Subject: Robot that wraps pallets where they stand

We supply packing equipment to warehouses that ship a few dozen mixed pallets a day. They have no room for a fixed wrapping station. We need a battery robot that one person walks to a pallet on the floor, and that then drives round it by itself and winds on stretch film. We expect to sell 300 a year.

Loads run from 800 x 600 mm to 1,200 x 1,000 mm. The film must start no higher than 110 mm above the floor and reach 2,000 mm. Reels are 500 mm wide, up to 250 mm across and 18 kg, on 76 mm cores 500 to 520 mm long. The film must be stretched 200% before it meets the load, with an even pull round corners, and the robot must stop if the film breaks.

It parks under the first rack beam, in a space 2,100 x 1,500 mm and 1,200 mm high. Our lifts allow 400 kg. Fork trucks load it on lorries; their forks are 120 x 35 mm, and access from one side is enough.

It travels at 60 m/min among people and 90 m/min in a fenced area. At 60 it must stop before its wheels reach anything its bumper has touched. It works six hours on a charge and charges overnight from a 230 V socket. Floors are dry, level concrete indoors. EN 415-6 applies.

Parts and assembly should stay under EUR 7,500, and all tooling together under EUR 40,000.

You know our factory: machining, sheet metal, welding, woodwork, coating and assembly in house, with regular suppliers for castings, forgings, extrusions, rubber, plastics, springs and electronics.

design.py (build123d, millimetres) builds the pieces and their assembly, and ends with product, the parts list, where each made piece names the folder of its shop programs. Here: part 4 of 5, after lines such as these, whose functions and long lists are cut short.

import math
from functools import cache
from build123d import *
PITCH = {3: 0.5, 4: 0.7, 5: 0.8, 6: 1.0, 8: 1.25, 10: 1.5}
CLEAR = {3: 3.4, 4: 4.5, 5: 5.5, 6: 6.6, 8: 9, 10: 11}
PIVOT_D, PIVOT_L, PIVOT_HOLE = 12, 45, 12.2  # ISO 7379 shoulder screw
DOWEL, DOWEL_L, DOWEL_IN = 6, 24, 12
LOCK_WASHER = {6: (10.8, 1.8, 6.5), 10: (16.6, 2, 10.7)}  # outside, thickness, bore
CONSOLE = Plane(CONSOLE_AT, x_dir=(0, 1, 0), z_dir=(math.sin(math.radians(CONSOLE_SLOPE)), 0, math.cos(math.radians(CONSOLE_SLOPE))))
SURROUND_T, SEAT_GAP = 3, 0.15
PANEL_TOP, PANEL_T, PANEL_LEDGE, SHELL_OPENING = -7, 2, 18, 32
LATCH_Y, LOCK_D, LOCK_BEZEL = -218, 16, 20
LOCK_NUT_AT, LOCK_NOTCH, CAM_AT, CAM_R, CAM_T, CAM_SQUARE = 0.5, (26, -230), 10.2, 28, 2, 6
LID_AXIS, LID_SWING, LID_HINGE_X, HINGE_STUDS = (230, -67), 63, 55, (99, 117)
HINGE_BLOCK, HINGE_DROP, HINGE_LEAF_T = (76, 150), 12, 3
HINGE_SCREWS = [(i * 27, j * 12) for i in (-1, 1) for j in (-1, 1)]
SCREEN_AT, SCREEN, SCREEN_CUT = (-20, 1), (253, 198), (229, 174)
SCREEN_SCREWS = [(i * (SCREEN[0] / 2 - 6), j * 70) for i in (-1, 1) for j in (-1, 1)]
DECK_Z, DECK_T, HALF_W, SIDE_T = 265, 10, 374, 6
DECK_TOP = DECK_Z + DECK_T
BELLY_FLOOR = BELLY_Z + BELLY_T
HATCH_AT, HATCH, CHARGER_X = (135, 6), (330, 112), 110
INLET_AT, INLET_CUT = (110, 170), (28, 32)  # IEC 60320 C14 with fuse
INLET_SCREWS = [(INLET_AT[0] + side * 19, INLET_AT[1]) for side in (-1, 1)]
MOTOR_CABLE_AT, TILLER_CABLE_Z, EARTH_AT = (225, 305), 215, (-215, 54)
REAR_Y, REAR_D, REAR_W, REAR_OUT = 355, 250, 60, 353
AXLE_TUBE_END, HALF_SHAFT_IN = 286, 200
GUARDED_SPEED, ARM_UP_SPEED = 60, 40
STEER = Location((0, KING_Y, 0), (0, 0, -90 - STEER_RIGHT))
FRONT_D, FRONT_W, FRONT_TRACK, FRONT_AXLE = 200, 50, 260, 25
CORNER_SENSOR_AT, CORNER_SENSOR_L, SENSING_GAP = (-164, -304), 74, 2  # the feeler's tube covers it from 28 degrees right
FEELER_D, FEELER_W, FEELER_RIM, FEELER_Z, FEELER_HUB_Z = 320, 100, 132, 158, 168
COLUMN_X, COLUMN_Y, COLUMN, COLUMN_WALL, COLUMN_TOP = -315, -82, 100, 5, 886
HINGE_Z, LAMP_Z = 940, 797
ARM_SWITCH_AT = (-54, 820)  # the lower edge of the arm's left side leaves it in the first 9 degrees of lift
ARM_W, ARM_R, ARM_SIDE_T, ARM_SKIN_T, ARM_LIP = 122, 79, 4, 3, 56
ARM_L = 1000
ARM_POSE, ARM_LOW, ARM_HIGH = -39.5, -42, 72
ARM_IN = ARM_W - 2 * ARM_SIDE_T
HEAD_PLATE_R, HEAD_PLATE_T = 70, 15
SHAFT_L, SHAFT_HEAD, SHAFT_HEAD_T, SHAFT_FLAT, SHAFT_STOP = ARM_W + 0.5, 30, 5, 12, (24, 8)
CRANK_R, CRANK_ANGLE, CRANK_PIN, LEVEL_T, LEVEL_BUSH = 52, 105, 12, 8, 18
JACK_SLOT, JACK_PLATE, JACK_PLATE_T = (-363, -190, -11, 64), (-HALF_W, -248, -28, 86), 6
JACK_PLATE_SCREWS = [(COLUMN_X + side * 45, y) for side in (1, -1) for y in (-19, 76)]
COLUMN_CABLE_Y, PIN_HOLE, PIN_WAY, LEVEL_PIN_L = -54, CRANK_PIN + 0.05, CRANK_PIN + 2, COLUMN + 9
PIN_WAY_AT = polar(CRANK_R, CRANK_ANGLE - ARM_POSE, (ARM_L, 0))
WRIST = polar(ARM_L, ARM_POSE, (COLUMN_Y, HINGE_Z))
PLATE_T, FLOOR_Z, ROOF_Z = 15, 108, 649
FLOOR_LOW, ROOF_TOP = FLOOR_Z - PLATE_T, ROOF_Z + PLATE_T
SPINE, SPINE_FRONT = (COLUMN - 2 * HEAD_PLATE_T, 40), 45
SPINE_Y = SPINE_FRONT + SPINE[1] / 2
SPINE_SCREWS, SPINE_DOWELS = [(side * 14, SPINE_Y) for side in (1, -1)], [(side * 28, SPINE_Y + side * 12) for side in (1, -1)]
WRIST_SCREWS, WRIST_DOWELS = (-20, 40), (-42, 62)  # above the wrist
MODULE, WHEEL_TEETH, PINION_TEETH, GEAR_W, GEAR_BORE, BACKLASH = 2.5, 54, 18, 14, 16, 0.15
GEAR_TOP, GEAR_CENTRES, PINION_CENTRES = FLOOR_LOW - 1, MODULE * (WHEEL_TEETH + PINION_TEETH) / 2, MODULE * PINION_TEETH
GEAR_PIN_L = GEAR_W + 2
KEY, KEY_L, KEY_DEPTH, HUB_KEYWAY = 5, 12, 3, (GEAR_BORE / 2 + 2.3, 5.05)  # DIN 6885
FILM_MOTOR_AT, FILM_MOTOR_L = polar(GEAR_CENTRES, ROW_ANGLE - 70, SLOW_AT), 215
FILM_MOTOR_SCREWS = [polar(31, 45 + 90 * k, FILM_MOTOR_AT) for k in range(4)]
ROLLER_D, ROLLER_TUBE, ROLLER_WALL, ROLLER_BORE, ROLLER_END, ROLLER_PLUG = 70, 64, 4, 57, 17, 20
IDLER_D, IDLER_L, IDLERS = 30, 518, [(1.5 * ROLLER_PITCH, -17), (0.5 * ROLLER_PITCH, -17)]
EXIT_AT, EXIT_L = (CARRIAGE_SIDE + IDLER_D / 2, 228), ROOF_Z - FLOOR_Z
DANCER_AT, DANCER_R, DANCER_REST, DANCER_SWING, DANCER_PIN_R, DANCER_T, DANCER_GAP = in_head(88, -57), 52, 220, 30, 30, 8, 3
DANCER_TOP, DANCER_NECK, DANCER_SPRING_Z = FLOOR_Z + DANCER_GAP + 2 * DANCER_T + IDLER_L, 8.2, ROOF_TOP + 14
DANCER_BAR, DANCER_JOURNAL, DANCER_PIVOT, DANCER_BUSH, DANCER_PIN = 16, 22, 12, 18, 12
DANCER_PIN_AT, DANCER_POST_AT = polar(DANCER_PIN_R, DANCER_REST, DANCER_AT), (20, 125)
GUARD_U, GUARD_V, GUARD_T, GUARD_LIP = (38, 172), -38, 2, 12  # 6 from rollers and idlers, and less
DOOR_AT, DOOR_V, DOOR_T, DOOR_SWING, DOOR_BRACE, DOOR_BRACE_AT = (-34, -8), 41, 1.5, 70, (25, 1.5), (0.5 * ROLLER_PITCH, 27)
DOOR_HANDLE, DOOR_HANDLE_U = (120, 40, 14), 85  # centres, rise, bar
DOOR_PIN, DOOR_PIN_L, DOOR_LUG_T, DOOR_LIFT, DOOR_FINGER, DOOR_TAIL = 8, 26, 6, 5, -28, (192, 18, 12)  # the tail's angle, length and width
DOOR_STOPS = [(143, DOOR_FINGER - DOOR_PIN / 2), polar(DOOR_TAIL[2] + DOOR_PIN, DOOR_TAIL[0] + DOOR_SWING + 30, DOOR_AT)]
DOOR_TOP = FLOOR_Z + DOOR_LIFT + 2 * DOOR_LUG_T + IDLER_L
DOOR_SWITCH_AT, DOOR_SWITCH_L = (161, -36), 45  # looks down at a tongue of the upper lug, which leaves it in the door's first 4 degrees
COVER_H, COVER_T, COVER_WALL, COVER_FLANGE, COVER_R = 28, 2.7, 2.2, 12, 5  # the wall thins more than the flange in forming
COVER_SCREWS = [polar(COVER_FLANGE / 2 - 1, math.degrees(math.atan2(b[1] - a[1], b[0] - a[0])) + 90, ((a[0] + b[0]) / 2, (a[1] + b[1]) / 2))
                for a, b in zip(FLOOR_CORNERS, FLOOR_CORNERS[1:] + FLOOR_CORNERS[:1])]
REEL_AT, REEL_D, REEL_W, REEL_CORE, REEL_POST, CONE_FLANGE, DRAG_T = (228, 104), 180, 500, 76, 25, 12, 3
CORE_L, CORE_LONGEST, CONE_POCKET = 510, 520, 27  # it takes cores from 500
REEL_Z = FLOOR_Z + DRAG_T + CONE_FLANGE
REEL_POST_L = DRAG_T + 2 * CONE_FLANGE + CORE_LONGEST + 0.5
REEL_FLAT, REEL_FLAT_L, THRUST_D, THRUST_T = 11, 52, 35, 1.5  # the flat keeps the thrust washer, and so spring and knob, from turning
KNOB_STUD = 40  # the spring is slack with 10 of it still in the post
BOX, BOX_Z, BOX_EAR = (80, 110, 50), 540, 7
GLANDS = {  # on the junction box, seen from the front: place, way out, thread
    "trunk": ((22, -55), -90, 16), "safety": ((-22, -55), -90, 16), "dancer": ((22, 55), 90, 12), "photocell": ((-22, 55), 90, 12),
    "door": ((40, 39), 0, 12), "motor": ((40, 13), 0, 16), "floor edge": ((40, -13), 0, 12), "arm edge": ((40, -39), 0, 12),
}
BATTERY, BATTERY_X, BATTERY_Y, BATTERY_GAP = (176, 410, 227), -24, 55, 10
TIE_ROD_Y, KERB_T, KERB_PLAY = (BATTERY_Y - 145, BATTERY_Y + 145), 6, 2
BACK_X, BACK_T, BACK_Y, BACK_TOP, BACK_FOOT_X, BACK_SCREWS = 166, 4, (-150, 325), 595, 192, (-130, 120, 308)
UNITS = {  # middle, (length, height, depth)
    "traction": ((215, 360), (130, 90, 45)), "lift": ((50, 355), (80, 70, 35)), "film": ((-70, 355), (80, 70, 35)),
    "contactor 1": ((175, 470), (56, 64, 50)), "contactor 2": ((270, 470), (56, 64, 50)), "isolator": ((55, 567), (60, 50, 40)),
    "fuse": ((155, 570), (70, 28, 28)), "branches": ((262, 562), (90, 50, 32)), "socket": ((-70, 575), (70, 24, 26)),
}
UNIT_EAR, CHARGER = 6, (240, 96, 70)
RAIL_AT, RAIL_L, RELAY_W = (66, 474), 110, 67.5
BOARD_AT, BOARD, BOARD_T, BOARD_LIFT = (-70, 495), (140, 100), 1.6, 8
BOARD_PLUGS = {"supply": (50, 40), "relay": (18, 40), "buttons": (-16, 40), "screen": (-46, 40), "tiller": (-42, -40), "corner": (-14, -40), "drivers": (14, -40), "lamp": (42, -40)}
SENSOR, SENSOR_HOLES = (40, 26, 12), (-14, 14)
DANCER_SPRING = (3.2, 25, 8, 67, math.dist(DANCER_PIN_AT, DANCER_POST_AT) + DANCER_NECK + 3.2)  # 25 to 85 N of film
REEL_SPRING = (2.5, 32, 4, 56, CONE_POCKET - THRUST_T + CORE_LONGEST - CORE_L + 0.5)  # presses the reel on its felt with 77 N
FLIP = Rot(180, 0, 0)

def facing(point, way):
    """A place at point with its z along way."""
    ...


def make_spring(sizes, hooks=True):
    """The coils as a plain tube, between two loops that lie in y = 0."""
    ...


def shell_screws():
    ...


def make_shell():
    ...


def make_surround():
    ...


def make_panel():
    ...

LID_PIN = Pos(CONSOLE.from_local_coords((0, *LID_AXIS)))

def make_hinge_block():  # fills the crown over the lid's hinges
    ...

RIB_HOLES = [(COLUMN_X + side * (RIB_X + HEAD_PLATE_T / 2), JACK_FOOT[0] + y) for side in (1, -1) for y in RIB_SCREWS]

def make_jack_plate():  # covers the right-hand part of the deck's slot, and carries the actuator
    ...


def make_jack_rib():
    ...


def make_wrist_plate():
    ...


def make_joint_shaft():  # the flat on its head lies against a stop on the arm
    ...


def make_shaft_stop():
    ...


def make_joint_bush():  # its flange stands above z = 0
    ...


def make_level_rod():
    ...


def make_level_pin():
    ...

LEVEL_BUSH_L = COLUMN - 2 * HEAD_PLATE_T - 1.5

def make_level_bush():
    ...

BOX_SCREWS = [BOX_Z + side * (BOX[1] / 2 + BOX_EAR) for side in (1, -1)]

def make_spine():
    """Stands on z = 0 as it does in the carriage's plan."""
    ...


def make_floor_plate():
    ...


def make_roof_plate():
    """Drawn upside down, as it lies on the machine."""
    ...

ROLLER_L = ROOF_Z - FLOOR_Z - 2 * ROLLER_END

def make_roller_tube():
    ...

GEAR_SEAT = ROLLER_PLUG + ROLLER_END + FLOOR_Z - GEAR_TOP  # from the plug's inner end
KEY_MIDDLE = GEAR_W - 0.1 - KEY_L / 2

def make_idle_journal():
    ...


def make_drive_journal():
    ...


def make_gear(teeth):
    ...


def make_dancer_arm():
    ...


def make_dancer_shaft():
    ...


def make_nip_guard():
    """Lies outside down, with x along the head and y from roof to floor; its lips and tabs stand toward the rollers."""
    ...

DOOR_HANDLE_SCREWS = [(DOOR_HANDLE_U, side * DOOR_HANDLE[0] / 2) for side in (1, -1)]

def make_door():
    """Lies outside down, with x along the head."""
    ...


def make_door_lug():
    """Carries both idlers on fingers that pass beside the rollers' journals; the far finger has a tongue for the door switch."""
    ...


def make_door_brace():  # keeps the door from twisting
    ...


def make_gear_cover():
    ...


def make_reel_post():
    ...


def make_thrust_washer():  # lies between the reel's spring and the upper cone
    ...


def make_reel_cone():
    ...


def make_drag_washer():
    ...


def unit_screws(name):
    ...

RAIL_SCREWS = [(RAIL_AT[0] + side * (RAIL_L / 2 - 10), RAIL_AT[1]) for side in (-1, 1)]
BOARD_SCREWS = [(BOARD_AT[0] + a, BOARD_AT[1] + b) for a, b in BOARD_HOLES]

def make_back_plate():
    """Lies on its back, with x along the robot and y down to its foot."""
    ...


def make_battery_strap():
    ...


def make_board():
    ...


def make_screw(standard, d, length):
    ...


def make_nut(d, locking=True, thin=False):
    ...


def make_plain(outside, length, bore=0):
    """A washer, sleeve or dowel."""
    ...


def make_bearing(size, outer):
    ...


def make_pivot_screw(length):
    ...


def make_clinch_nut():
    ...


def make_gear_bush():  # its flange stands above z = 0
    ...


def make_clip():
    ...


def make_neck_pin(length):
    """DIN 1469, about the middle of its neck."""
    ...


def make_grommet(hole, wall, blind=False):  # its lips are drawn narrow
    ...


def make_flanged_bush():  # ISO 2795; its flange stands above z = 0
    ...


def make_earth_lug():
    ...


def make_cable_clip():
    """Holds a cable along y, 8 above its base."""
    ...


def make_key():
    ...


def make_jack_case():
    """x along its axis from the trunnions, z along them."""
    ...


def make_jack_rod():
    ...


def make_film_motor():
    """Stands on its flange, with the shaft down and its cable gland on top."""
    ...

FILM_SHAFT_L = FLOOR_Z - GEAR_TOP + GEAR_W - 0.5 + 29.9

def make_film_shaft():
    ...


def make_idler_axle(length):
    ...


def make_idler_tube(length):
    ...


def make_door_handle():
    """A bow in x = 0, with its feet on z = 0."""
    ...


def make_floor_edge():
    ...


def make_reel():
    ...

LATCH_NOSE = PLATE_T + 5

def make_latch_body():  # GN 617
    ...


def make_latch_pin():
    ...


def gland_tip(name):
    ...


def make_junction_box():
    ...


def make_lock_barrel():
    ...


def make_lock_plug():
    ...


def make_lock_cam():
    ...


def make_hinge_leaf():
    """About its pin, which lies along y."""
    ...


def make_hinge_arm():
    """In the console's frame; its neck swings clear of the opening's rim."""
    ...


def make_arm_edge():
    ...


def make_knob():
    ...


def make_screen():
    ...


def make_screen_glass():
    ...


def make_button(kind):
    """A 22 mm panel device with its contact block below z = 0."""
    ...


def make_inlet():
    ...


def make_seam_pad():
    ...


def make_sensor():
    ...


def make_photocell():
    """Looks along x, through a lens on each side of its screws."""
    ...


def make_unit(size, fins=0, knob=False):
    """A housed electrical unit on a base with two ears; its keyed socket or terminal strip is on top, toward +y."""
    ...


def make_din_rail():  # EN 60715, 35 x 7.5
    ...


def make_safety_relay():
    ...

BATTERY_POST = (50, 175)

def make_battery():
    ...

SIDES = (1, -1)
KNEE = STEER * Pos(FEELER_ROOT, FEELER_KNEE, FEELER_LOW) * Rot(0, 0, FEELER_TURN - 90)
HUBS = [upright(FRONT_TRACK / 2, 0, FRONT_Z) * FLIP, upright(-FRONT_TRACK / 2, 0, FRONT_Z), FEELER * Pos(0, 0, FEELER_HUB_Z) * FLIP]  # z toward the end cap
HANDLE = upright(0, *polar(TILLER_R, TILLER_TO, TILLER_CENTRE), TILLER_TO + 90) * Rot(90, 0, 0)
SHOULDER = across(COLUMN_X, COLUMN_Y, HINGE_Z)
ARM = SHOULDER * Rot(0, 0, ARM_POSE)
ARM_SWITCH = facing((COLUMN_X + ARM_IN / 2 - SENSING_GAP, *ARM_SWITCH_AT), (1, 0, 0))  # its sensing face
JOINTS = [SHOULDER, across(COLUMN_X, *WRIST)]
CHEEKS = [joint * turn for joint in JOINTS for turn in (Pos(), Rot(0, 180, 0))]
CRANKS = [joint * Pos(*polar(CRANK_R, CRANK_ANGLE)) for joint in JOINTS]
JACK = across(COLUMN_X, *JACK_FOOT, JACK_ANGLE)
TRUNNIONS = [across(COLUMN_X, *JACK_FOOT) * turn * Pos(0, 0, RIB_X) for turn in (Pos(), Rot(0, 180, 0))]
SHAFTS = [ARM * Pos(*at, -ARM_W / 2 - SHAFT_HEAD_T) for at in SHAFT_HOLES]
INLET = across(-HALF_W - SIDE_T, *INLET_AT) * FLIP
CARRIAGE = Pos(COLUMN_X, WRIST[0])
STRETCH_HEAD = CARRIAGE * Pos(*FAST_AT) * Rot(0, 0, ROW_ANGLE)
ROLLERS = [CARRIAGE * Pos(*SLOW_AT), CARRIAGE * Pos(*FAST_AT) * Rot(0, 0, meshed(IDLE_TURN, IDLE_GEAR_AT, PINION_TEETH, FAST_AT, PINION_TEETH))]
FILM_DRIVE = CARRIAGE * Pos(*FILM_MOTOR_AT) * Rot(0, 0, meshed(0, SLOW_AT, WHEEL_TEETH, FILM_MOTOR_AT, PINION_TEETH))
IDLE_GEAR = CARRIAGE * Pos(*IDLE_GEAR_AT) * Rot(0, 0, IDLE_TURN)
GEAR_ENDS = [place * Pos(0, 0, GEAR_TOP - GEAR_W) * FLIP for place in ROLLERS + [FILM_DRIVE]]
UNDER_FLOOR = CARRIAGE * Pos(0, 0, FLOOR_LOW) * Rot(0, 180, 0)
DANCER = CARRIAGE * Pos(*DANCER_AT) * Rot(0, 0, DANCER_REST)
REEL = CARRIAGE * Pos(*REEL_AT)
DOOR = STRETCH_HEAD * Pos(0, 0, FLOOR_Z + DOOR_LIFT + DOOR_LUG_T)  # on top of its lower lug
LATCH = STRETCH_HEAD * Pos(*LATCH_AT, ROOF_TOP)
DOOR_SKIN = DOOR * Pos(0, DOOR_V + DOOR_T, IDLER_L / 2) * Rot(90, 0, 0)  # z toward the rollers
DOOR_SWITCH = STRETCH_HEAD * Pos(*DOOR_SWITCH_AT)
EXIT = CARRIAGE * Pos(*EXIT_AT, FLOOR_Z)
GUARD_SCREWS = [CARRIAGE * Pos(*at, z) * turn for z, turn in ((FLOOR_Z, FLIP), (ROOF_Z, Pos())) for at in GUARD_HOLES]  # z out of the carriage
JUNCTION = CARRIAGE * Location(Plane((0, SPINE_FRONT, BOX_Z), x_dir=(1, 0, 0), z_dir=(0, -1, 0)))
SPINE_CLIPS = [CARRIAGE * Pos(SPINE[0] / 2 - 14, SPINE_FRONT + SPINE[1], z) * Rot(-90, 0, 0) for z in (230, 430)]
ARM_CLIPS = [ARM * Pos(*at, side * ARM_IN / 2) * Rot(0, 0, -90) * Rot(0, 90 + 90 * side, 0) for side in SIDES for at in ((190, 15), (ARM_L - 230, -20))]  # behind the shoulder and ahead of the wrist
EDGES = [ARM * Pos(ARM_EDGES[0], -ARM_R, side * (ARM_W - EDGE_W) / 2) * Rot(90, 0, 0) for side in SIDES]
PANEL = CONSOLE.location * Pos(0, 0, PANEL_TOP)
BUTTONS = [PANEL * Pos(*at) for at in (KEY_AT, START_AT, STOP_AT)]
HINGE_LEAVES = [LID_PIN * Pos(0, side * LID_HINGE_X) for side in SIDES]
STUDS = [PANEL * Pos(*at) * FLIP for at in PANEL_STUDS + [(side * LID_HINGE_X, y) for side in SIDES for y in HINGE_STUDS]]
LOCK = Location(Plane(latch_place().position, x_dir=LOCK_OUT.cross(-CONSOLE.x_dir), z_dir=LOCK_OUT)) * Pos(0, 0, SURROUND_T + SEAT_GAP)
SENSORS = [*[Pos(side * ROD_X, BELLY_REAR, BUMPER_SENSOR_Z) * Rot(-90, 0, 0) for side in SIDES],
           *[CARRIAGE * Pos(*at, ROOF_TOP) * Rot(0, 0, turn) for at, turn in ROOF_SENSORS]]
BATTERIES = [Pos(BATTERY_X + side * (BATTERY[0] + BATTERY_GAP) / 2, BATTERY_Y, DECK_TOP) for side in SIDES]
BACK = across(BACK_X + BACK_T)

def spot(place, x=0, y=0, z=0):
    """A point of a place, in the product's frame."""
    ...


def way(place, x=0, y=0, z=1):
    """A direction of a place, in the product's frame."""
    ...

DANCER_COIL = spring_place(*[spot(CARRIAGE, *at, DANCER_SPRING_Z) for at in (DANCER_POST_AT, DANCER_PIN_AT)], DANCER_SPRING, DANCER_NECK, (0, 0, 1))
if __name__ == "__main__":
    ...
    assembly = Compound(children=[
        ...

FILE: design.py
        ARM * make_seam_pad(),  # Seam pad-1
        *[place * make_arm_edge() for place in EDGES],  # Arm safety edge
        *[ARM * Pos(*PIN_WAY_AT, z) * make_grommet(PIN_WAY, ARM_SIDE_T, blind=True) for z in (ARM_IN / 2, -ARM_W / 2)],  # Blind grommet
        *[place * make_joint_shaft() for place in SHAFTS],  # Joint shaft
        *[place * Pos(SHAFT_FLAT + 0.3, 0) * make_shaft_stop() for place in SHAFTS],  # Shaft stop
        *[place * Pos(0, 0, SHAFT_HEAD_T + SHAFT_L) * make_plain(24, 2, 8.4) for place in SHAFTS],  # Shaft washer
        *[place * Pos(0, 0, SHAFT_HEAD_T + SHAFT_L + 2) * make_screw("ISO7380", 8, 16) for place in SHAFTS],  # Shaft screw
        *[cheek * Pos(0, 0, COLUMN / 2) * make_joint_bush() for cheek in CHEEKS],  # Joint bush
        *[place * FLIP * make_joint_bush() for place in TRUNNIONS],  # Joint bush
        CRANKS[0] * Rot(0, 0, ARM_POSE) * Pos(0, 0, -LEVEL_T / 2) * make_level_rod(),  # Level rod-1
        *[crank * Pos(0, 0, -LEVEL_BUSH_L / 2) * make_level_bush() for crank in CRANKS],  # Level bush
        *[crank * Pos(0, 0, -LEVEL_PIN_L / 2) * make_level_pin() for crank in CRANKS],  # Level pin
        *[crank * Rot(0, 0, turn) * side * Pos(0, 0, COLUMN / 2 + 0.75) * make_clip() for crank, turn in zip(CRANKS, (270, ARM_POSE + 180)) for side in (Pos(), FLIP)],  # Pin clip
        JACK * make_jack_case(),  # Lift actuator-1
        JACK * make_jack_rod(),  # Actuator rod-1
        *[place * make_jack_rib() for place in TRUNNIONS],  # Actuator rib
        Pos(0, 0, DECK_TOP) * make_jack_plate(),  # Actuator plate-1
        *[Pos(*at, DECK_TOP + JACK_PLATE_T) * make_screw("ISO4762", 8, 20) for at in RIB_HOLES],  # Rib screw
        *[Pos(*at, DECK_TOP + JACK_PLATE_T) * make_screw("ISO4762", 6, 16) for at in JACK_PLATE_SCREWS],  # Actuator screw

        *[JOINTS[1] * Pos(0, 0, z) * make_wrist_plate() for z in (COLUMN / 2 - HEAD_PLATE_T, -COLUMN / 2)],  # Wrist plate
        *[JOINTS[1] * Pos(SPINE_Y, z) * turn * Pos(0, 0, COLUMN / 2) * make_screw("ISO7380", 8, 30) for turn in (Pos(), FLIP) for z in WRIST_SCREWS],  # Wrist screw
        *[JOINTS[1] * Pos(SPINE_Y, z) * turn * Pos(0, 0, SPINE[0] / 2 - DOWEL_IN) * make_plain(DOWEL, DOWEL_L) for turn in (Pos(), FLIP) for z in WRIST_DOWELS],  # Dowel
        *[CARRIAGE * Pos(*at, z - DOWEL_IN) * make_plain(DOWEL, DOWEL_L) for z in (FLOOR_Z, ROOF_Z) for at in SPINE_DOWELS],  # Dowel
        CARRIAGE * Pos(0, 0, FLOOR_Z) * make_spine(),  # Spine-1
        CARRIAGE * Pos(0, 0, FLOOR_LOW) * make_floor_plate(),  # Floor plate-1

        CARRIAGE * Pos(0, 0, ROOF_TOP) * Rot(0, 180, 0) * make_roof_plate(),  # Roof plate-1
        *[CARRIAGE * Pos(*at, FLOOR_LOW) * FLIP * make_screw("ISO10642", 10, 30) for at in SPINE_SCREWS + [REEL_AT]],  # Plate screw
        *[CARRIAGE * Pos(*at, ROOF_TOP) * make_screw("ISO10642", 10, 30) for at in SPINE_SCREWS],  # Plate screw
        STRETCH_HEAD * Pos(0, GUARD_V - GUARD_T, ROOF_Z) * Rot(-90, 0, 0) * make_nip_guard(),  # Nip guard-1
        *[place * Pos(0, 0, -GUARD_T) * FLIP * make_clinch_nut() for place in GUARD_SCREWS],  # Guard nut
        *[place * Pos(0, 0, PLATE_T) * make_screw("ISO10642", 4, 20) for place in GUARD_SCREWS],  # Guard screw
        *[place * make_cable_clip() for place in ARM_CLIPS + SPINE_CLIPS],  # Cable clip
        JUNCTION * make_junction_box(),  # Junction box-1
        *[JUNCTION * Pos(0, z - BOX_Z, 3) * make_screw("ISO4762", 4, 12) for z in BOX_SCREWS],  # Box screw
        DOOR_SKIN * make_door(),  # Door-1
        *[DOOR * Pos(0, 0, z) * make_door_lug() for z in (-DOOR_LUG_T, IDLER_L)],  # Door lug
        DOOR * Pos(*DOOR_BRACE_AT) * make_door_brace(),  # Door brace-1
        DOOR_SKIN * Pos(DOOR_HANDLE_U, 0) * FLIP * make_door_handle(),  # Door handle-1
        *[DOOR_SKIN * Pos(*at, DOOR_T) * make_screw("ISO7380", 6, 12) for at in DOOR_HANDLE_SCREWS],  # Door screw
        *[DOOR * Pos(*at) * make_idler_axle(IDLER_L) for at in IDLERS],  # Idler axle
        *[DOOR * Pos(*at) * make_idler_tube(IDLER_L) for at in IDLERS],  # Idler tube
        *[DOOR * Pos(*at) * end * make_screw("ISO7380", 8, 20) for end in (Pos(0, 0, -DOOR_LUG_T) * FLIP, Pos(0, 0, IDLER_L + DOOR_LUG_T)) for at in IDLERS],  # Idler screw
        *[STRETCH_HEAD * Pos(*DOOR_AT, z) * make_plain(16, DOOR_LIFT, 8.4) for z in (FLOOR_Z, DOOR_TOP)],  # Door washer
        *[STRETCH_HEAD * Pos(*at, FLOOR_LOW) * make_plain(DOOR_PIN, DOOR_PIN_L) for at in (DOOR_AT, *DOOR_STOPS)],  # Door pin
        STRETCH_HEAD * Pos(*DOOR_AT, ROOF_TOP - DOOR_PIN_L) * make_plain(DOOR_PIN, DOOR_PIN_L),  # Door pin-4
        LATCH * make_latch_body(),  # Door latch-1
        LATCH * make_latch_pin(),  # Latch pin-1
        *[roller * Pos(0, 0, z) * make_bearing("6004", True) for z in (FLOOR_Z - 12, ROOF_Z) for roller in ROLLERS],  # Roller outer ring
        *[roller * Pos(0, 0, z) * make_bearing("6004", False) for z in (FLOOR_Z - 12, ROOF_Z) for roller in ROLLERS],  # Roller inner ring
        *[roller * Pos(0, 0, FLOOR_Z + ROLLER_END) * make_roller_tube() for roller in ROLLERS],  # Roller tube
        *[roller * Pos(0, 0, FLOOR_Z + ROLLER_END + 1) * make_plain(ROLLER_D, ROLLER_L - 2, ROLLER_TUBE) for roller in ROLLERS],  # Roller sleeve
        *[roller * Pos(0, 0, GEAR_TOP + GEAR_SEAT) * FLIP * make_drive_journal() for roller in ROLLERS],  # Lower journal
        *[roller * Pos(0, 0, ROOF_Z - ROLLER_END - ROLLER_PLUG) * make_idle_journal() for roller in ROLLERS],  # Upper journal
        *[roller * Pos(GEAR_BORE / 2 - KEY_DEPTH, 0, GEAR_TOP - KEY_MIDDLE) * make_key() for roller in ROLLERS],  # Gear key
        ROLLERS[0] * Pos(0, 0, GEAR_TOP - GEAR_W) * make_gear(WHEEL_TEETH),  # Stretch wheel-1
        *[place * Pos(0, 0, GEAR_TOP - GEAR_W) * make_gear(PINION_TEETH) for place in (ROLLERS[1], FILM_DRIVE, IDLE_GEAR)],  # Stretch pinion
        IDLE_GEAR * Pos(0, 0, GEAR_TOP) * make_gear_bush(),  # Gear bush-1
        IDLE_GEAR * Pos(0, 0, FLOOR_LOW - GEAR_PIN_L) * FLIP * make_pivot_screw(GEAR_PIN_L),  # Gear pin-1
        *[end * make_plain(22, 2, CLEAR[6]) for end in GEAR_ENDS],  # Gear washer
        *[end * Pos(0, 0, 2) * make_plain(*LOCK_WASHER[6]) for end in GEAR_ENDS],  # Gear lock washer
        *[end * Pos(0, 0, 2 + LOCK_WASHER[6][1]) * make_screw("ISO7380", 6, 12) for end in GEAR_ENDS],  # Gear screw
        CARRIAGE * Pos(*FILM_MOTOR_AT, FLOOR_Z) * make_film_motor(),  # Film motor-1
        FILM_DRIVE * Pos(0, 0, GEAR_TOP - GEAR_W + 0.5 + FILM_SHAFT_L) * FLIP * make_film_shaft(),  # Film motor shaft-1
        *[CARRIAGE * Pos(*at, FLOOR_LOW) * FLIP * make_screw("ISO10642", 5, 25) for at in FILM_MOTOR_SCREWS],  # Motor screw
        UNDER_FLOOR * make_gear_cover(),  # Gear cover-1
        *[CARRIAGE * Pos(*at, FLOOR_LOW - COVER_T) * FLIP * make_screw("ISO7380", 4, 14) for at in COVER_SCREWS],  # Cover screw
        UNDER_FLOOR * Pos(0, 0, COVER_H) * make_floor_edge(),  # Floor safety edge-1
        DANCER * Pos(DANCER_R, 0, FLOOR_Z + DANCER_GAP + DANCER_T) * make_idler_axle(IDLER_L),  # Dancer axle-1
        DANCER * Pos(DANCER_R, 0, FLOOR_Z + DANCER_GAP + DANCER_T) * make_idler_tube(IDLER_L),  # Dancer tube-1
        *[DANCER * end * make_dancer_arm() for end in (Pos(0, 0, FLOOR_Z + DANCER_GAP + DANCER_T) * FLIP, Pos(0, 0, DANCER_TOP - DANCER_T))],  # Dancer arm
        *[DANCER * end * make_screw("ISO10642", 8, 20) for end in (Pos(DANCER_R, 0, FLOOR_Z + DANCER_GAP) * FLIP, Pos(DANCER_R, 0, DANCER_TOP))],  # Dancer screw
        DANCER * Pos(0, 0, FLOOR_Z + DANCER_GAP + DANCER_T - DANCER_JOURNAL) * make_dancer_shaft(),  # Dancer shaft-1
        DANCER * Pos(0, 0, DANCER_TOP - DANCER_T + DANCER_JOURNAL) * make_plain(6, 3),  # Dancer magnet-1
        *[DANCER * end * make_flanged_bush() for end in (Pos(0, 0, FLOOR_Z), Pos(0, 0, ROOF_Z) * FLIP)],  # Dancer bush
        DANCER * Pos(DANCER_PIN_R, 0, DANCER_SPRING_Z) * make_neck_pin(45),  # Dancer pin-1
        CARRIAGE * Pos(*DANCER_POST_AT, DANCER_SPRING_Z) * make_neck_pin(30),  # Dancer post-1
        DANCER_COIL * make_spring(DANCER_SPRING),  # Dancer spring-1
        SENSORS[2] * make_sensor(),  # Dancer sensor-1
        EXIT * make_idler_axle(EXIT_L),  # Exit axle-1
        EXIT * make_idler_tube(EXIT_L),  # Exit tube-1
        *[EXIT * end * make_screw("ISO10642", 8, 30) for end in (Pos(0, 0, -PLATE_T) * FLIP, Pos(0, 0, EXIT_L + PLATE_T))],  # Exit screw
        SENSORS[3] * make_photocell(),  # Photocell-1
        DOOR_SWITCH * Pos(0, 0, DOOR_TOP + SENSING_GAP) * make_plain(12, DOOR_SWITCH_L),  # Door switch-1
        DOOR_SWITCH * Pos(0, 0, ROOF_TOP) * make_nut(12, False, thin=True),  # Sensor nut-3
        *[place * Pos(x, 0, SENSOR[2] - 4) * make_screw("ISO4762", 4, 16) for place in SENSORS[2:] for x in SENSOR_HOLES],  # Sensor screw
        REEL * Pos(0, 0, FLOOR_Z) * make_reel_post(),  # Reel post-1
        REEL * Pos(0, 0, FLOOR_Z) * make_drag_washer(),  # Drag washer-1
        *[REEL * end * make_reel_cone() for end in (Pos(0, 0, REEL_Z - CONE_FLANGE), Pos(0, 0, REEL_Z + CORE_L + CONE_FLANGE) * FLIP)],  # Reel cone
        REEL * Pos(0, 0, REEL_Z) * make_reel(),  # Film reel-1
        REEL * Pos(0, 0, FLOOR_Z + REEL_POST_L - REEL_SPRING[4] - THRUST_T) * make_thrust_washer(),  # Thrust washer-1
        REEL * Pos(0, 0, FLOOR_Z + REEL_POST_L - REEL_SPRING[4]) * make_spring(REEL_SPRING, False),  # Reel spring-1
        REEL * Pos(0, 0, FLOOR_Z + REEL_POST_L) * make_knob(),  # Reel knob-1

        *[place * make_battery() for place in BATTERIES],  # Battery
        Pos(BATTERY_X, BATTERY_Y, DECK_TOP + BATTERY[2]) * make_battery_strap(),  # Battery strap-1
        *[Pos(BATTERY_X, y, DECK_Z + 260) * make_screw("ROD", 8, 260) for y in TIE_ROD_Y],  # Tie rod
        *[Pos(BATTERY_X, y, DECK_TOP + BATTERY[2] + KERB_T) * make_nut(8) for y in TIE_ROD_Y],  # Tie nut
        Location(Plane((BACK_X, 0, DECK_TOP), x_dir=(0, -1, 0), z_dir=(1, 0, 0))) * make_back_plate(),  # Electrics plate-1
        *[Pos(BACK_FOOT_X, y, DECK_TOP + BACK_T) * make_screw("ISO4762", 6, 12) for y in BACK_SCREWS],  # Foot screw
        BACK * Pos(*UNITS["traction"][0]) * make_unit(UNITS["traction"][1], 10),  # Traction driver-1
        *[BACK * Pos(*UNITS[name][0]) * make_unit(UNITS[name][1], 6) for name in ("lift", "film")],  # Motor driver
        *[BACK * Pos(*UNITS[name][0]) * make_unit(UNITS[name][1]) for name in ("contactor 1", "contactor 2")],  # Main contactor
        BACK * Pos(*UNITS["isolator"][0]) * make_unit(UNITS["isolator"][1], knob=True),  # Battery isolator-1
        BACK * Pos(*UNITS["branches"][0]) * make_unit(UNITS["branches"][1]),  # Branch fuses-1
        BACK * Pos(*UNITS["fuse"][0]) * make_unit(UNITS["fuse"][1]),  # Main fuse-1
        BACK * Pos(*UNITS["socket"][0]) * make_unit(UNITS["socket"][1]),  # Console socket-1
        Pos(*EARTH_AT, BELLY_FLOOR) * make_earth_lug(),  # Earth lug-1
        Pos(*EARTH_AT, BELLY_FLOOR + 1) * make_screw("ISO4762", 5, 6),  # Earth screw-1
        Pos(CHARGER_X, HATCH_AT[1], BELLY_FLOOR) * make_unit(CHARGER, 16),  # Charger-1
        BACK * Pos(*RAIL_AT) * make_din_rail(),  # DIN rail-1
        BACK * Pos(*RAIL_AT) * make_safety_relay(),  # Safety relay-1
        ARM_SWITCH * Pos(0, 0, -DOOR_SWITCH_L) * make_plain(12, DOOR_SWITCH_L),  # Arm switch-1
        facing((COLUMN_X + COLUMN / 2, *ARM_SWITCH_AT), (1, 0, 0)) * make_nut(12, False, thin=True),  # Sensor nut-4
        *[BACK * Pos(*at, 3) * make_screw("ISO4762", 4, 8) for name in UNITS for at in unit_screws(name)],  # Unit screw
        *[BACK * Pos(*at, 1) * make_screw("ISO4762", 4, 8) for at in RAIL_SCREWS],  # Unit screw
        *[Pos(CHARGER_X, HATCH_AT[1]) * Pos(side * (CHARGER[0] / 2 + UNIT_EAR), 0, BELLY_FLOOR + 3) * make_screw("ISO4762", 4, 8) for side in SIDES],  # Unit screw
        BACK * Pos(*BOARD_AT, BOARD_LIFT) * make_board(),  # Control board-1
        *[BACK * Pos(*at) * make_plain(6, BOARD_LIFT, 3.2) for at in BOARD_SCREWS],  # Board spacer
        *[BACK * Pos(*at, BOARD_LIFT + BOARD_T) * make_screw("ISO4762", 3, 14) for at in BOARD_SCREWS],  # Board screw

        Pos() * make_shell(),  # Shell-1
        *[place * make_screw("ISO7380", 5, 10) for place in shell_screws()],  # Shell screw
        CONSOLE.location * make_surround(),  # Console surround-1
        LOCK * make_lock_barrel(),  # Lid lock-1
        LOCK * make_lock_plug(),  # Lock plug-1
        LOCK * make_lock_cam(),  # Lock cam-1
        LOCK * Pos(0, 0, -CAM_AT - CAM_T) * FLIP * make_screw("ISO7380", 4, 6),  # Cam screw-1
        LOCK * Pos(0, 0, -SURROUND_T - LOCK_NUT_AT) * FLIP * make_plain(22, 3, LOCK_D),  # Lock nut-1
        LID_PIN * Pos(0, 0, HINGE_DROP) * make_hinge_block(),  # Hinge block-1
        *[leaf * make_hinge_leaf() for leaf in HINGE_LEAVES],  # Hinge leaf
        *[leaf * Pos(*at, HINGE_DROP - HINGE_LEAF_T) * FLIP * make_screw("TAPPING", 4.2, 13) for leaf in HINGE_LEAVES for at in HINGE_SCREWS],  # Hinge screw
        *[CONSOLE.location * Pos(side * LID_HINGE_X, 0) * make_hinge_arm() for side in SIDES],  # Hinge arm
        *[place * make_screw("STUD", 4, 12) for place in STUDS],  # Panel stud
        *[place * Pos(0, 0, PANEL_T + SURROUND_T) * make_plain(9, 0.8, 4.3) for place in STUDS],  # Stud washer
        *[place * Pos(0, 0, PANEL_T + SURROUND_T + 0.8) * make_nut(4) for place in STUDS],  # Stud nut
        PANEL * Pos(0, 0, -PANEL_T) * make_panel(),  # Panel-1
        PANEL * Pos(*SCREEN_AT) * make_screen(),  # Touchscreen-1
        PANEL * Pos(*SCREEN_AT, 4) * make_screen_glass(),  # Screen glass-1
        *[PANEL * Pos(*SCREEN_AT) * Pos(*at, -PANEL_T) * FLIP * make_screw("ISO4762", 3, 6) for at in SCREEN_SCREWS],  # Screen screw
        BUTTONS[0] * make_button("key"),  # Key switch-1
        BUTTONS[1] * make_button("start"),  # Start button-1
        BUTTONS[2] * make_button("stop"),  # Emergency stop-1
        *[place * Pos(0, 0, -PANEL_T - 6) * make_plain(28, 6, 22) for place in BUTTONS],  # Button nut
        INLET * make_inlet(),  # Mains inlet-1
        *[INLET * Pos(y - INLET_AT[0], 0, 3) * make_screw("ISO7380", 3, 8) for y, _ in INLET_SCREWS],  # Inlet screw
    ])

    def copies(name, *numbers):
        return [f"{name}-{n}" for n in numbers or (1,)]

    def upto(name, count):
        return copies(name, *range(1, count + 1))

    def made(name, material, finish, **more):
        return {name: {"folder": name.lower().replace(" ", "_"), "material": material, "finish": finish, **more}}

    def all_made(material, finish, *names):
        return {k: v for name in names for k, v in made(name, material, finish).items()}

    def unit(bought, finish, material, grams, *threads, **more):
        return {"bought": bought, "finish": finish, "material": material, "grams": grams, **({"threads": list(threads)} if threads else {}), **more}

    def thread(male, d, z0, z1, pitch=None, at=(0, 0)):
        return {"male": male, "d": d, "pitch": pitch or PITCH[d], "from": [*at, z0], "to": [*at, z1]}

    def put(names, way_in, travel):
        return {"put": [names] if isinstance(names, str) else names, "from": list(way_in), "travel": travel}

    def led(names, *moves):
        return {"put": [names] if isinstance(names, str) else names, "path": list(moves)}

    def back(direction):
        return [-v for v in direction]

    def hinge(name, on, moves, place, **more):
        return {"name": name, "type": "hinge", "on": on, "moves": moves, "at": spot(place), "axis": way(place), **more}

    def joined(how, first, *others):
        return [[first, other, how] for other in others]

    def cable(d, finish, start, *points, end):
        """A cable through (body, point) or plain points on the chassis; it leaves along start and arrives along end."""
        points = [p if isinstance(p[0], str) else ("chassis", p) for p in points]
        legs = [(Vector(b[1]) - Vector(a[1])) for a, b in zip(points, points[1:])]
        ways = [Vector(start), *[a.normalized() * b.length + b.normalized() * a.length for a, b in zip(legs, legs[1:])], Vector(end)]
        return {"d": d, "finish": finish, "through": [[p[0], list(p[1]), [round(v, 3) for v in Vector(p[2] if len(p) > 2 else w).normalized()]] for p, w in zip(points, ways)]}

    def terminal(name, along):
        (y, z), (_, height, depth) = UNITS[name]
        return BACK_X + BACK_T + depth + 8, y + along, z + height / 2 - 10

    def board_plug(name, along=0):
        x, y = BOARD_PLUGS[name]
        return spot(BACK, BOARD_AT[0] + x + along, BOARD_AT[1] + y, BOARD_LIFT + BOARD_T)

    def relay_terminal(y, z):
        return spot(BACK, RAIL_AT[0] + y, RAIL_AT[1] + z, 60)

    def charger_terminal(x):
        return x, HATCH_AT[1] + CHARGER[1] / 2 - 10, BELLY_FLOOR + CHARGER[2] + 8

    def riding(x, y, z):
        return "carriage", spot(CARRIAGE, x, y, z)

    def gland(name, out=0):
        """A point in line with a gland of the junction box, on a cable that runs into it."""
        return "carriage", spot(JUNCTION * gland_tip(name), out), way(JUNCTION * gland_tip(name), -1, 0, 0)

    def jumper(d, finish, start, end, stand):
        """A lead that loops out to x = stand between two terminals of the electrics plate."""
        return cable(d, finish, X, start, (stand, (start[1] + end[1]) / 2, (start[2] + end[2]) / 2), end, end=back(X))

    def up_the_arm(side, name):
        """From the column's head over the shoulder's shaft, through the clips of one arm side, and under the wrist's shaft to a gland."""
        clips, x = ARM_CLIPS[1 - side:3 - side], side * GLANDS["trunk"][0][0]
        return [(COLUMN_X + x, -108, 700), (COLUMN_X + x, -114, 880), ("chassis", spot(SHOULDER, -33, -6, x), Z), ("chassis", spot(SHOULDER, -4, 26, x), (0, 3, 1)), ("arm", spot(ARM, 96, 2, x), ALONG_ARM),
                *[("arm", spot(clips[0], 0, y, 8), ALONG_ARM) for y in (-14, 14)], ("arm", spot(ARM, 330, 0, side * 44)), ("arm", spot(ARM, 600, -20, side * 46)),
                *[("arm", spot(clips[1], 0, y, 8), ALONG_ARM) for y in (-14, 14)], ("arm", spot(ARM, ARM_L - 100, -30, x + side * 4), ALONG_ARM),
                ("carriage", spot(CARRIAGE, x, 24, WRIST[1] - 22), (0, 1, 1)), ("carriage", spot(CARRIAGE, x, 36, WRIST[1] + 8), Z), gland(name, 50), gland(name)]

    def battery_post(k, side):
        return spot(BATTERIES[k], 0, side * BATTERY_POST[1], BATTERY[2] + 8)

    def wheel_group(name, k, wheel):
        out = way(HUBS[k])
        return {"group": name, "steps": [*wheel, put([f"Wheel outer ring-{2 * k + 1}", f"Wheel inner ring-{2 * k + 1}"], back(out), 45), put(f"Wheel spacer-{k + 1}", out, 60),
                                         put([f"Wheel outer ring-{2 * k + 2}", f"Wheel inner ring-{2 * k + 2}"], out, 45)]}

    def capped(k, out):
        return [put(f"End cap-{k}", out, 20), put(f"Cap lock washer-{k}", out, 10), put(f"Cap screw-{k}", out, 30)]

    def pinned(k):
        return [put(f"Joint shaft-{k}", back(X), 130), put(f"Shaft washer-{k}", X, 10), put(f"Shaft screw-{k}", X, 20)]

    def wrapping(way_run):
        """The wheels and rollers after so many mm along a pallet."""
        def turn(d):
            return math.degrees(2 * way_run / d)
        slow = PINION_TEETH / WHEEL_TEETH
        return {"roll": way_run, "left front": turn(FRONT_D), "right front": turn(FRONT_D), "feeler": -turn(FEELER_D), "film drive": -turn(ROLLER_D), "reel": slow * turn(REEL_D),
                "inlet idler": -slow * turn(IDLER_D), "outlet idler": -turn(IDLER_D), "dancer roller": -turn(IDLER_D), "exit idler": turn(IDLER_D)}

    def roller_group(name, k):
        return {"group": name, "steps": [{"put": [f"Roller tube-{k}"]}, put(f"Roller sleeve-{k}", Z, 520), put(f"Lower journal-{k}", DOWN, 25), put(f"Upper journal-{k}", Z, 25),
                                         put([f"Roller outer ring-{k}", f"Roller inner ring-{k}"], DOWN, 35), put([f"Roller outer ring-{k + 2}", f"Roller inner ring-{k + 2}"], Z, 15)]}

    X, Y, Z, DOWN = [1, 0, 0], [0, 1, 0], [0, 0, 1], [0, 0, -1]
    FORE, LEFT, OUT = way(STEER, 1, 0, 0), way(STEER, 0, 1, 0), way(PANEL)
    ALONG_ARM, OFF_ARM, ALONG_FEELER, HANDLE_UP = way(ARM, 1, 0, 0), way(ARM, 0, 1, 0), way(KNEE, 1, 0, 0), way(HANDLE)
    S235, GREY, YELLOW, BLACK, ZINC = "mild steel S235", "#b4b6b9 paint", "#f6cc12 paint", "black plastic", "zinc steel"
    TRANSAXLE = "DC motor 24 V 400 W, 3000 rpm, on a differential transaxle 25:1, with 6 N m spring brake, hand release lever and Hall sensor"
    ACTUATOR = "linear actuator 24 V 160 W, worm gearmotor and screw, 3500 N, 430 stroke, trunnion mount, with brake, limit switches and Hall encoder"
    FILM_MOTOR = "DC geared motor 24 V 250 W, 7:1, 430 rpm, with Hall encoder"
    IDLER = f"conveyor roller {IDLER_D} x {IDLER_L} on sealed ball bearings, axle tapped M8"
    EXIT_IDLER = f"conveyor roller {IDLER_D} x {EXIT_L} on sealed ball bearings, axle tapped M8"
    STEERING_DAMPER = "hydraulic damper, 135 stroke, eyes 12 x 16, 3 N s/mm in compression only, relief at 800 N"
    HINGE = "concealed swan-neck friction hinge, 6 N m"
    CAM_LOCK = "cam lock M16, keyed, half turn"
    PLUNGER = "spring-loaded index plunger GN 617, pin 6, M12 x 1.5"
    SCREEN_UNIT = "10 inch touchscreen panel 24 V 10 W"
    SHAFT_END = REAR_OUT - HALF_SHAFT_IN - 1.1
    BUTTON_THREAD = thread(True, 22, 0, -16, 1)

    product = {
        "name": "Self-propelled pallet stretch wrapping robot",
        "yearly": 300,
        "pieces": {
            **made("Deck", S235, GREY, threads=[thread(False, 8, 0, DECK_T, at=(BATTERY_X, y)) for y in TIE_ROD_Y]),
            **made("Column", S235, GREY, threads=[{"male": False, "d": 16, "pitch": 1.5, "from": [0, -COLUMN / 2, LAMP_Z - DECK_TOP], "to": [0, COLUMN_WALL - COLUMN / 2, LAMP_Z - DECK_TOP]},
                                                    {"male": False, "d": 12, "pitch": 1, "from": [COLUMN / 2, ARM_SWITCH_AT[0] - COLUMN_Y, ARM_SWITCH_AT[1] - DECK_TOP],
                                                     "to": [COLUMN / 2 - COLUMN_WALL, ARM_SWITCH_AT[0] - COLUMN_Y, ARM_SWITCH_AT[1] - DECK_TOP]}]),
            **all_made(S235, GREY, "Left side plate", "Right side plate", "Fork pocket", "Belly", "Actuator plate", "Counterweight", "Axle hanger", "Left shell rail", "Right shell rail",
                       "Battery kerb", "Bumper rest", "Stop post", "Head plate", "Steering beam", "Steering lug",
                       "Stop plate", "Tiller eye", "Grip", "Feeler flange", "Feeler root tube", "Feeler low tube", "Feeler rising tube",
                       "Feeler tip tube", "Feeler end plate"),
            **all_made("structural steel S355", GREY, "Kingpin", "Front axle", "Anchor post", "Spring pin", "Tiller stop pin", "Tiller"),
            **made("Steering lever", "structural steel S355", ZINC),
            **all_made(S235, YELLOW, "Arm side", "Arm top", "Arm floor", "Shaft stop", "Door", "Door lug", "Door brace"),
            **all_made("steel DC01", YELLOW, "Nose hood", "Panel"),
            **all_made(S235, ZINC, "Lever pin", "Tiller pad", "Bumper shoe", "Clamp strip", "Bumper guide", "Bumper flag", "Level rod", "Actuator rib", "Wrist plate", "Dancer arm", "Dancer shaft",
                       "Thrust washer", "Battery strap", "Electrics plate"),
            **all_made("free-cutting steel 11SMnPb30", ZINC, "End cap", "Kingpin housing", "Kingpin sleeve", "Kingpin spacer", "Wheel spacer", "Reel post"),
            **all_made("steel C45", ZINC, "Joint shaft", "Lower journal", "Upper journal"),
            **all_made("steel C45", "blackened steel", "Feeler spindle", "Spindle collar", "Stretch wheel", "Stretch pinion"),
            **all_made("hardened shaft steel", "blackened steel", "Level pin", "Bumper rod"),
            **all_made("phosphor bronze", "bronze", "Tiller bush", "Level bush", "Joint bush"),
            **all_made("aluminium 6061-T6", "aluminium", "Floor plate", "Roof plate", "Spine", "Roller tube"),
            **made("Nip guard", "aluminium 5052-H32", "aluminium"),
            **all_made("spring steel", ZINC, "Steering spring", "Tiller spring", "Bumper spring", "Dancer spring", "Reel spring"),
            **all_made("ABS", "#f6cc12 plastic", "Shell", "Gear cover", "Hinge block"),
            **made("Console surround", "ABS", "#858a92 plastic"),
            **all_made("ABS", "#a9abb0 plastic", "Upper handle", "Lower handle"),
            **made("Bumper band", "PP", "#1c1c1f plastic"),
            **made("Reel cone", "acetal (POM)", "white plastic"),
            **made("Drag washer", "felt", "grey felt"),
            **made("Control board", "FR4", "green"),
            **{name: {"bought": size, "finish": ZINC} for name, size in {
                "Hood screw": "ISO7380 M4x8", "Cam screw": "ISO7380 M4x6", "Axle bolt": "ISO4017 M10x30", "Weight screw": "ISO10642 M10x100", "Cap screw": "ISO4762 M10x25", "Tiller stop screw": "ISO4017 M8x25",
                "Stop nut": "ISO4035 M8", "Handle screw": "TAPPING 3.5x45", "Pivot nut": "ISO7040 M10", "Flange screw": "ISO4762 M8x16", "Housing screw": "ISO4762 M8x20", "Spindle set screw": "ISO4026 M10x50",
                "Spindle nut": "ISO4035 M10", "Clamp screw": "ISO7380 M4x14", "Rod screw": "ISO4762 M6x16", "Rod clip": "DIN6799 9", "Pin clip": "DIN6799 9", "Guide screw": "ISO7380 M4x10", "Shaft screw": "ISO7380 M8x16",
                "Pad screw": "ISO4017 M5x8", "Bushing screw": "ISO4762 M4x10", "Rib screw": "ISO4762 M8x20", "Actuator screw": "ISO4762 M6x16", "Wrist screw": "ISO7380 M8x30",
                "Plate screw": "ISO10642 M10x30", "Gear screw": "ISO7380 M6x12", "Motor screw": "ISO10642 M5x25", "Idler screw": "ISO7380 M8x20", "Guard screw": "ISO10642 M4x20", "Guard nut": "CLINCH M4",
                "Dancer screw": "ISO10642 M8x20", "Switch screw": "ISO4762 M4x12", "Earth screw": "ISO4762 M5x6", "Box screw": "ISO4762 M4x12", "Inlet screw": "ISO7380 M3x8",
                "Sensor screw": "ISO4762 M4x16", "Cover screw": "ISO7380 M4x14", "Tie rod": "ROD M8x260", "Tie nut": "ISO7040 M8", "Foot screw": "ISO4762 M6x12",
                "Unit screw": "ISO4762 M4x8", "Board screw": "ISO4762 M3x14", "Hinge screw": "TAPPING 4.2x13",
                "Damper screw": "ISO7380 M6x12", "Door screw": "ISO7380 M6x12", "Exit screw": "ISO10642 M8x30", "Collar screw": "ISO4026 M5x6",
                "Stud washer": "ISO7089 M4", "Stud nut": "ISO10511 M4", "Screen screw": "ISO4762 M3x6"}.items()},
            **{name: {"bought": size} for name, size in {
                "Dowel": "ISO2338 6x24", "Dancer magnet": "MAGNET 6x3", "Wheel outer ring": "BEARING 6204", "Wheel inner ring": "BEARING 6204"}.items()},
            "Panel stud": {"bought": "STUD M4x12", "finish": YELLOW},
            "Shell screw": {"bought": "ISO7380 M5x10", "finish": YELLOW},
            "Roller outer ring": unit("ball bearing 6004-2RS", "steel", "steel", 48),
            "Roller inner ring": unit("ball bearing 6004-2RS", "steel", "steel", 21),
            "Kingpin outer ring": unit("ball bearing 6206-2RS", "steel", "steel", 140),
            "Kingpin inner ring": unit("ball bearing 6206-2RS", "steel", "steel", 60),
            "Pivot screw": unit("shoulder screw ISO 7379 12 x 45, M10", ZINC, "steel", 62, thread(True, 10, -PIVOT_L, -PIVOT_L - 16)),
            "Gear pin": unit("shoulder screw ISO 7379 12 x 16, M10", ZINC, "steel", 36, thread(True, 10, -GEAR_PIN_L, -GEAR_PIN_L - 16)),
            "Gear bush": unit("sintered bronze flanged bush 12 x 16 x 15", "bronze", "phosphor bronze", 11),
            "Axle nut": unit("weld nut DIN 929 M10", GREY, "steel", 10, thread(False, 10, 0, 8.4)),
            "Shaft washer": unit("washer ISO 7093 M8", ZINC, "steel", 6),
            "Damper washer": unit("washer ISO 7093 M6", ZINC, "steel", 2.8),
            "Steering damper": unit(STEERING_DAMPER, "black paint", "steel", 450),
            "Damper rod": unit(STEERING_DAMPER, "chrome", "steel", 185),
            "Door handle": unit("bow handle, 120 centres, tapped M6", BLACK, "PA6", 35, *[thread(False, 6, 0, 13, at=(0, y)) for _, y in DOOR_HANDLE_SCREWS]),
            "Door washer": unit("spacer sleeve 8.4 x 16 x 5", "white plastic", "PA6", 0.8),
            "Ball bushing": unit("sealed linear ball bushing LMH12UU with oval flange", "steel", "steel", 70),
            "Tiller buffer": unit("polyurethane buffer 25 x 20 with M8 stud, 6 J", "black rubber", "TPU", 20, thread(True, 8, 0, -20)),
            "Door latch": unit(PLUNGER, "blackened steel", "steel", 18, thread(True, 12, 0, -LATCH_NOSE, 1.5)),

            "Latch pin": unit(PLUNGER, BLACK, "steel", 16),
            "Hinge leaf": unit(HINGE, ZINC, "steel", 95),
            "Hinge arm": unit(HINGE, ZINC, "steel", 150),
            "Lid lock": unit(CAM_LOCK, "chrome", "zinc", 11, thread(True, LOCK_D, 0, 0.1 - CAM_AT, 1)),
            "Lock plug": unit(CAM_LOCK, "chrome", "zinc", 6, thread(False, 4, 0.1 - CAM_AT - CAM_T, 7 - CAM_AT - CAM_T)),
            "Lock cam": unit("straight cam 28 for a cam lock, square hole 6", ZINC, "steel", 8),
            "Lock nut": unit("mounting nut M16 x 1", ZINC, "steel", 4, thread(False, LOCK_D, 0, 3, 1)),
            "Junction box": unit("junction box 80 x 110 x 50, IP65, with plug-in terminals and eight cable glands", "#c9cbcd plastic", "PC", 320),
            "Cap lock washer": unit("wedge-lock washer pair M10", ZINC, "steel", 2),
            "Gear lock washer": unit("wedge-lock washer pair M6", ZINC, "steel", 1),
            "Dancer bush": unit("sintered bronze flanged bush ISO 2795 12 x 18 x 12", "bronze", "phosphor bronze", 16),
            "Stop buffer": unit("polyurethane buffer ring 30 x 56 x 24, 70 Shore A", "black rubber", "TPU", 50),
            "Gear key": unit("parallel key DIN 6885 A 5 x 5 x 12", "steel", "steel", 2),
            # Driven in plain end first, so that the grooved half grips the plate; its grooves are not drawn
            "Door pin": unit(f"half-length taper grooved pin ISO 8745 {DOOR_PIN} x {DOOR_PIN_L}", "steel", "steel", 10),
            "Dancer pin": unit("grooved pin with neck DIN 1469 C 12 x 45", "steel", "steel", 38),
            "Dancer post": unit("grooved pin with neck DIN 1469 C 12 x 30", "steel", "steel", 25),
            "Deck grommet": unit("cable grommet for a 30 hole in 10 plate", "black rubber", "rubber", 4),
            "Belly grommet": unit("cable grommet for a 16 hole in 5 plate", "black rubber", "rubber", 1.4),
            "Blind grommet": unit("blind grommet for a 14 hole in 4 plate", "black rubber", "rubber", 1.5),
            "Cable clip": unit("self-adhesive clip for cables up to 10 mm", BLACK, "PA6", 2),
            "Earth lug": unit("ring terminal M5 for 2.5 mm2, toothed", "tin", "copper", 1.5),
            "Gear washer": unit("washer ISO 7094 M6", ZINC, "steel", 5),
            "Board spacer": unit("spacer sleeve 3.2 x 6 x 8", "white plastic", "PA6", 0.2),
            "Transaxle": unit(TRANSAXLE, "dark grey paint", "aluminium", 19000),
            "Half shaft": unit(TRANSAXLE, "steel", "steel", 740, thread(False, 10, SHAFT_END, SHAFT_END - 24)),
            "Rear wheel": unit("drive wheel 250 x 60, solid rubber tyre on a cast iron centre, bore 25 with keyway", "#1b1b1d paint", "cast iron", 6200),
            "Front wheel": unit("wheel 200 x 50, solid rubber tyre on a steel centre, seats for 6204", "#1b1b1d paint", "steel", 2400),
            "Feeler rim": unit("wheel 320 x 100, block tread tyre on a steel rim, seats for 6204", "#c3c4c6 paint", "steel", 900),
            "Feeler tyre": unit("wheel 320 x 100, block tread tyre on a steel rim, seats for 6204", "black rubber", "rubber", 1500),
            "Tiller wrap": unit("self-adhesive PE foam tape", "#e4e4e6 foam", "foam", 25),
            "Seam pad": unit("self-adhesive rubber pad 26 x 40 x 4", "black rubber", "rubber", 5),
            "Lift actuator": unit(ACTUATOR, "dark grey paint", "aluminium", 5200),
            "Actuator rod": unit(ACTUATOR, "chrome", "stainless steel 304", 1300),
            "Film motor": unit(FILM_MOTOR, "black paint", "steel", 3600, *[thread(False, 5, 0, 12, at=(x - FILM_MOTOR_AT[0], y - FILM_MOTOR_AT[1])) for x, y in FILM_MOTOR_SCREWS]),
            "Film motor shaft": unit(FILM_MOTOR, "steel", "steel", 110, thread(False, 6, FILM_SHAFT_L, FILM_SHAFT_L - 13)),
            "Idler axle": unit(IDLER, "steel", "steel", 460, thread(False, 8, 0, 18), thread(False, 8, IDLER_L, IDLER_L - 18)),
            "Idler tube": unit(IDLER, "aluminium", "aluminium", 240),
            "Dancer axle": unit(IDLER, "steel", "steel", 460, thread(False, 8, 0, 18), thread(False, 8, IDLER_L, IDLER_L - 18)),
            "Dancer tube": unit(IDLER, "aluminium", "aluminium", 240),
            "Exit axle": unit(EXIT_IDLER, "steel", "steel", 480, thread(False, 8, 0, 18), thread(False, 8, EXIT_L, EXIT_L - 18)),
            "Exit tube": unit(EXIT_IDLER, "aluminium", "aluminium", 250),
            "Roller sleeve": unit("polyurethane roller sleeve 64 x 70, 80 Shore A", "black rubber", "TPU", 390),
            "Film reel": unit("stretch film reel 500 wide on a 76 x 510 core, part used", "#ecebe8 plastic", "LDPE", 9500, prop=True),
            "Reel knob": unit(f"mushroom knob 52 with steel stud M10 x {KNOB_STUD}", BLACK, "PA6", 75, thread(True, 10, 0, -KNOB_STUD)),
            "Battery": unit("sealed lead-acid battery 12 V 110 Ah, M8 terminals", "dark grey plastic", "PP", 36000),
            "Charger": unit("battery charger 100-240 V AC to 24 V 12 A, with thermal cut-out and drive lock contact", "aluminium", "aluminium", 1800),
            "Mains inlet": unit("mains inlet IEC 60320 C14, 250 V 10 A, with fuse drawer", BLACK, "PA6", 25),
            "Traction driver": unit("DC motor driver 24 V 45 A with brake output, enable input and inrush limiter", "aluminium", "aluminium", 650),
            "Motor driver": unit("DC motor driver 24 V 25 A with brake output, enable input and inrush limiter", "aluminium", "aluminium", 280),
            "Main contactor": unit("contactor 24 V 100 A DC, with mirror contact", BLACK, "PA6", 400),
            "Battery isolator": unit("battery isolator switch 24 V 100 A, lockable", "#c0281e plastic", "PA6", 160),
            "Branch fuses": unit("fuse block 24 V with five separate ways: 50, 25, 15, 15 and 5 A", BLACK, "PA6", 140),
            "Main fuse": unit("fuse holder with 80 A main fuse", BLACK, "PA6", 90),
            "Console socket": unit("16-pole socket with latched plug, 10 A", BLACK, "PA6", 70),
            "DIN rail": unit("DIN rail EN 60715 35 x 7.5, 110 long", ZINC, "steel", 36),
            "Safety relay": unit(f"configurable safety relay 24 V, with two-channel and 8k2 edge inputs, overspeed monitor set to {GUARDED_SPEED} m/min and by an input to {ARM_UP_SPEED}, contactor feedback, muting and rail clip",
                                 "yellow plastic", "PA6", 380),
            "Touchscreen": unit(SCREEN_UNIT, "#252527 plastic", "PC", 1000, *[thread(False, 3, 0, 5.5, at=at) for at in SCREEN_SCREWS]),
            "Screen glass": unit(SCREEN_UNIT, "#a9b0bd plastic", "glass", 90),
            "Key switch": unit("key switch 22 mm 24 V 6 A, off, drive, wrap and spring-return override", BLACK, "PA6", 70, BUTTON_THREAD),
            "Start button": unit("twin push button 22 mm 24 V, start and stop", "#e6e8ee plastic", "PA6", 50, BUTTON_THREAD),
            "Emergency stop": unit("emergency stop button 22 mm, two NC contacts, 24 V 6 A", "#e8402e plastic", "PA6", 70, BUTTON_THREAD),
            "Button nut": unit("mounting nut M22 x 1", BLACK, "PA6", 3, thread(False, 22, 0, 6, 1)),
            "Drive switch": unit("rocker switch 24 V, forward and reverse, momentary", "#8f9196 plastic", "PA6", 10),
            "Warning lamp": unit("LED beacon with buzzer 24 V 3 W, M16 stem", "#a50f1c plastic", "PC", 90, thread(True, 16, 0, -12, 1.5)),
            "Corner sensor": unit("inductive sensor M12 24 V, range 4 mm", "chrome", "brass", 35, thread(True, 12, 0, CORNER_SENSOR_L, 1)),
            "Sensor nut": unit("lock nut M12 x 1, 17 across flats", "chrome", "brass", 5, thread(False, 12, 0, 4, 1)),
            "Bumper switch": unit("inductive safety switch 24 V, range 4 mm, closed while covered", "#f08a1c plastic", "PBT", 25),
            "Dancer sensor": unit("Hall angle sensor 24 V, for a diametral magnet", BLACK, "PBT", 25),
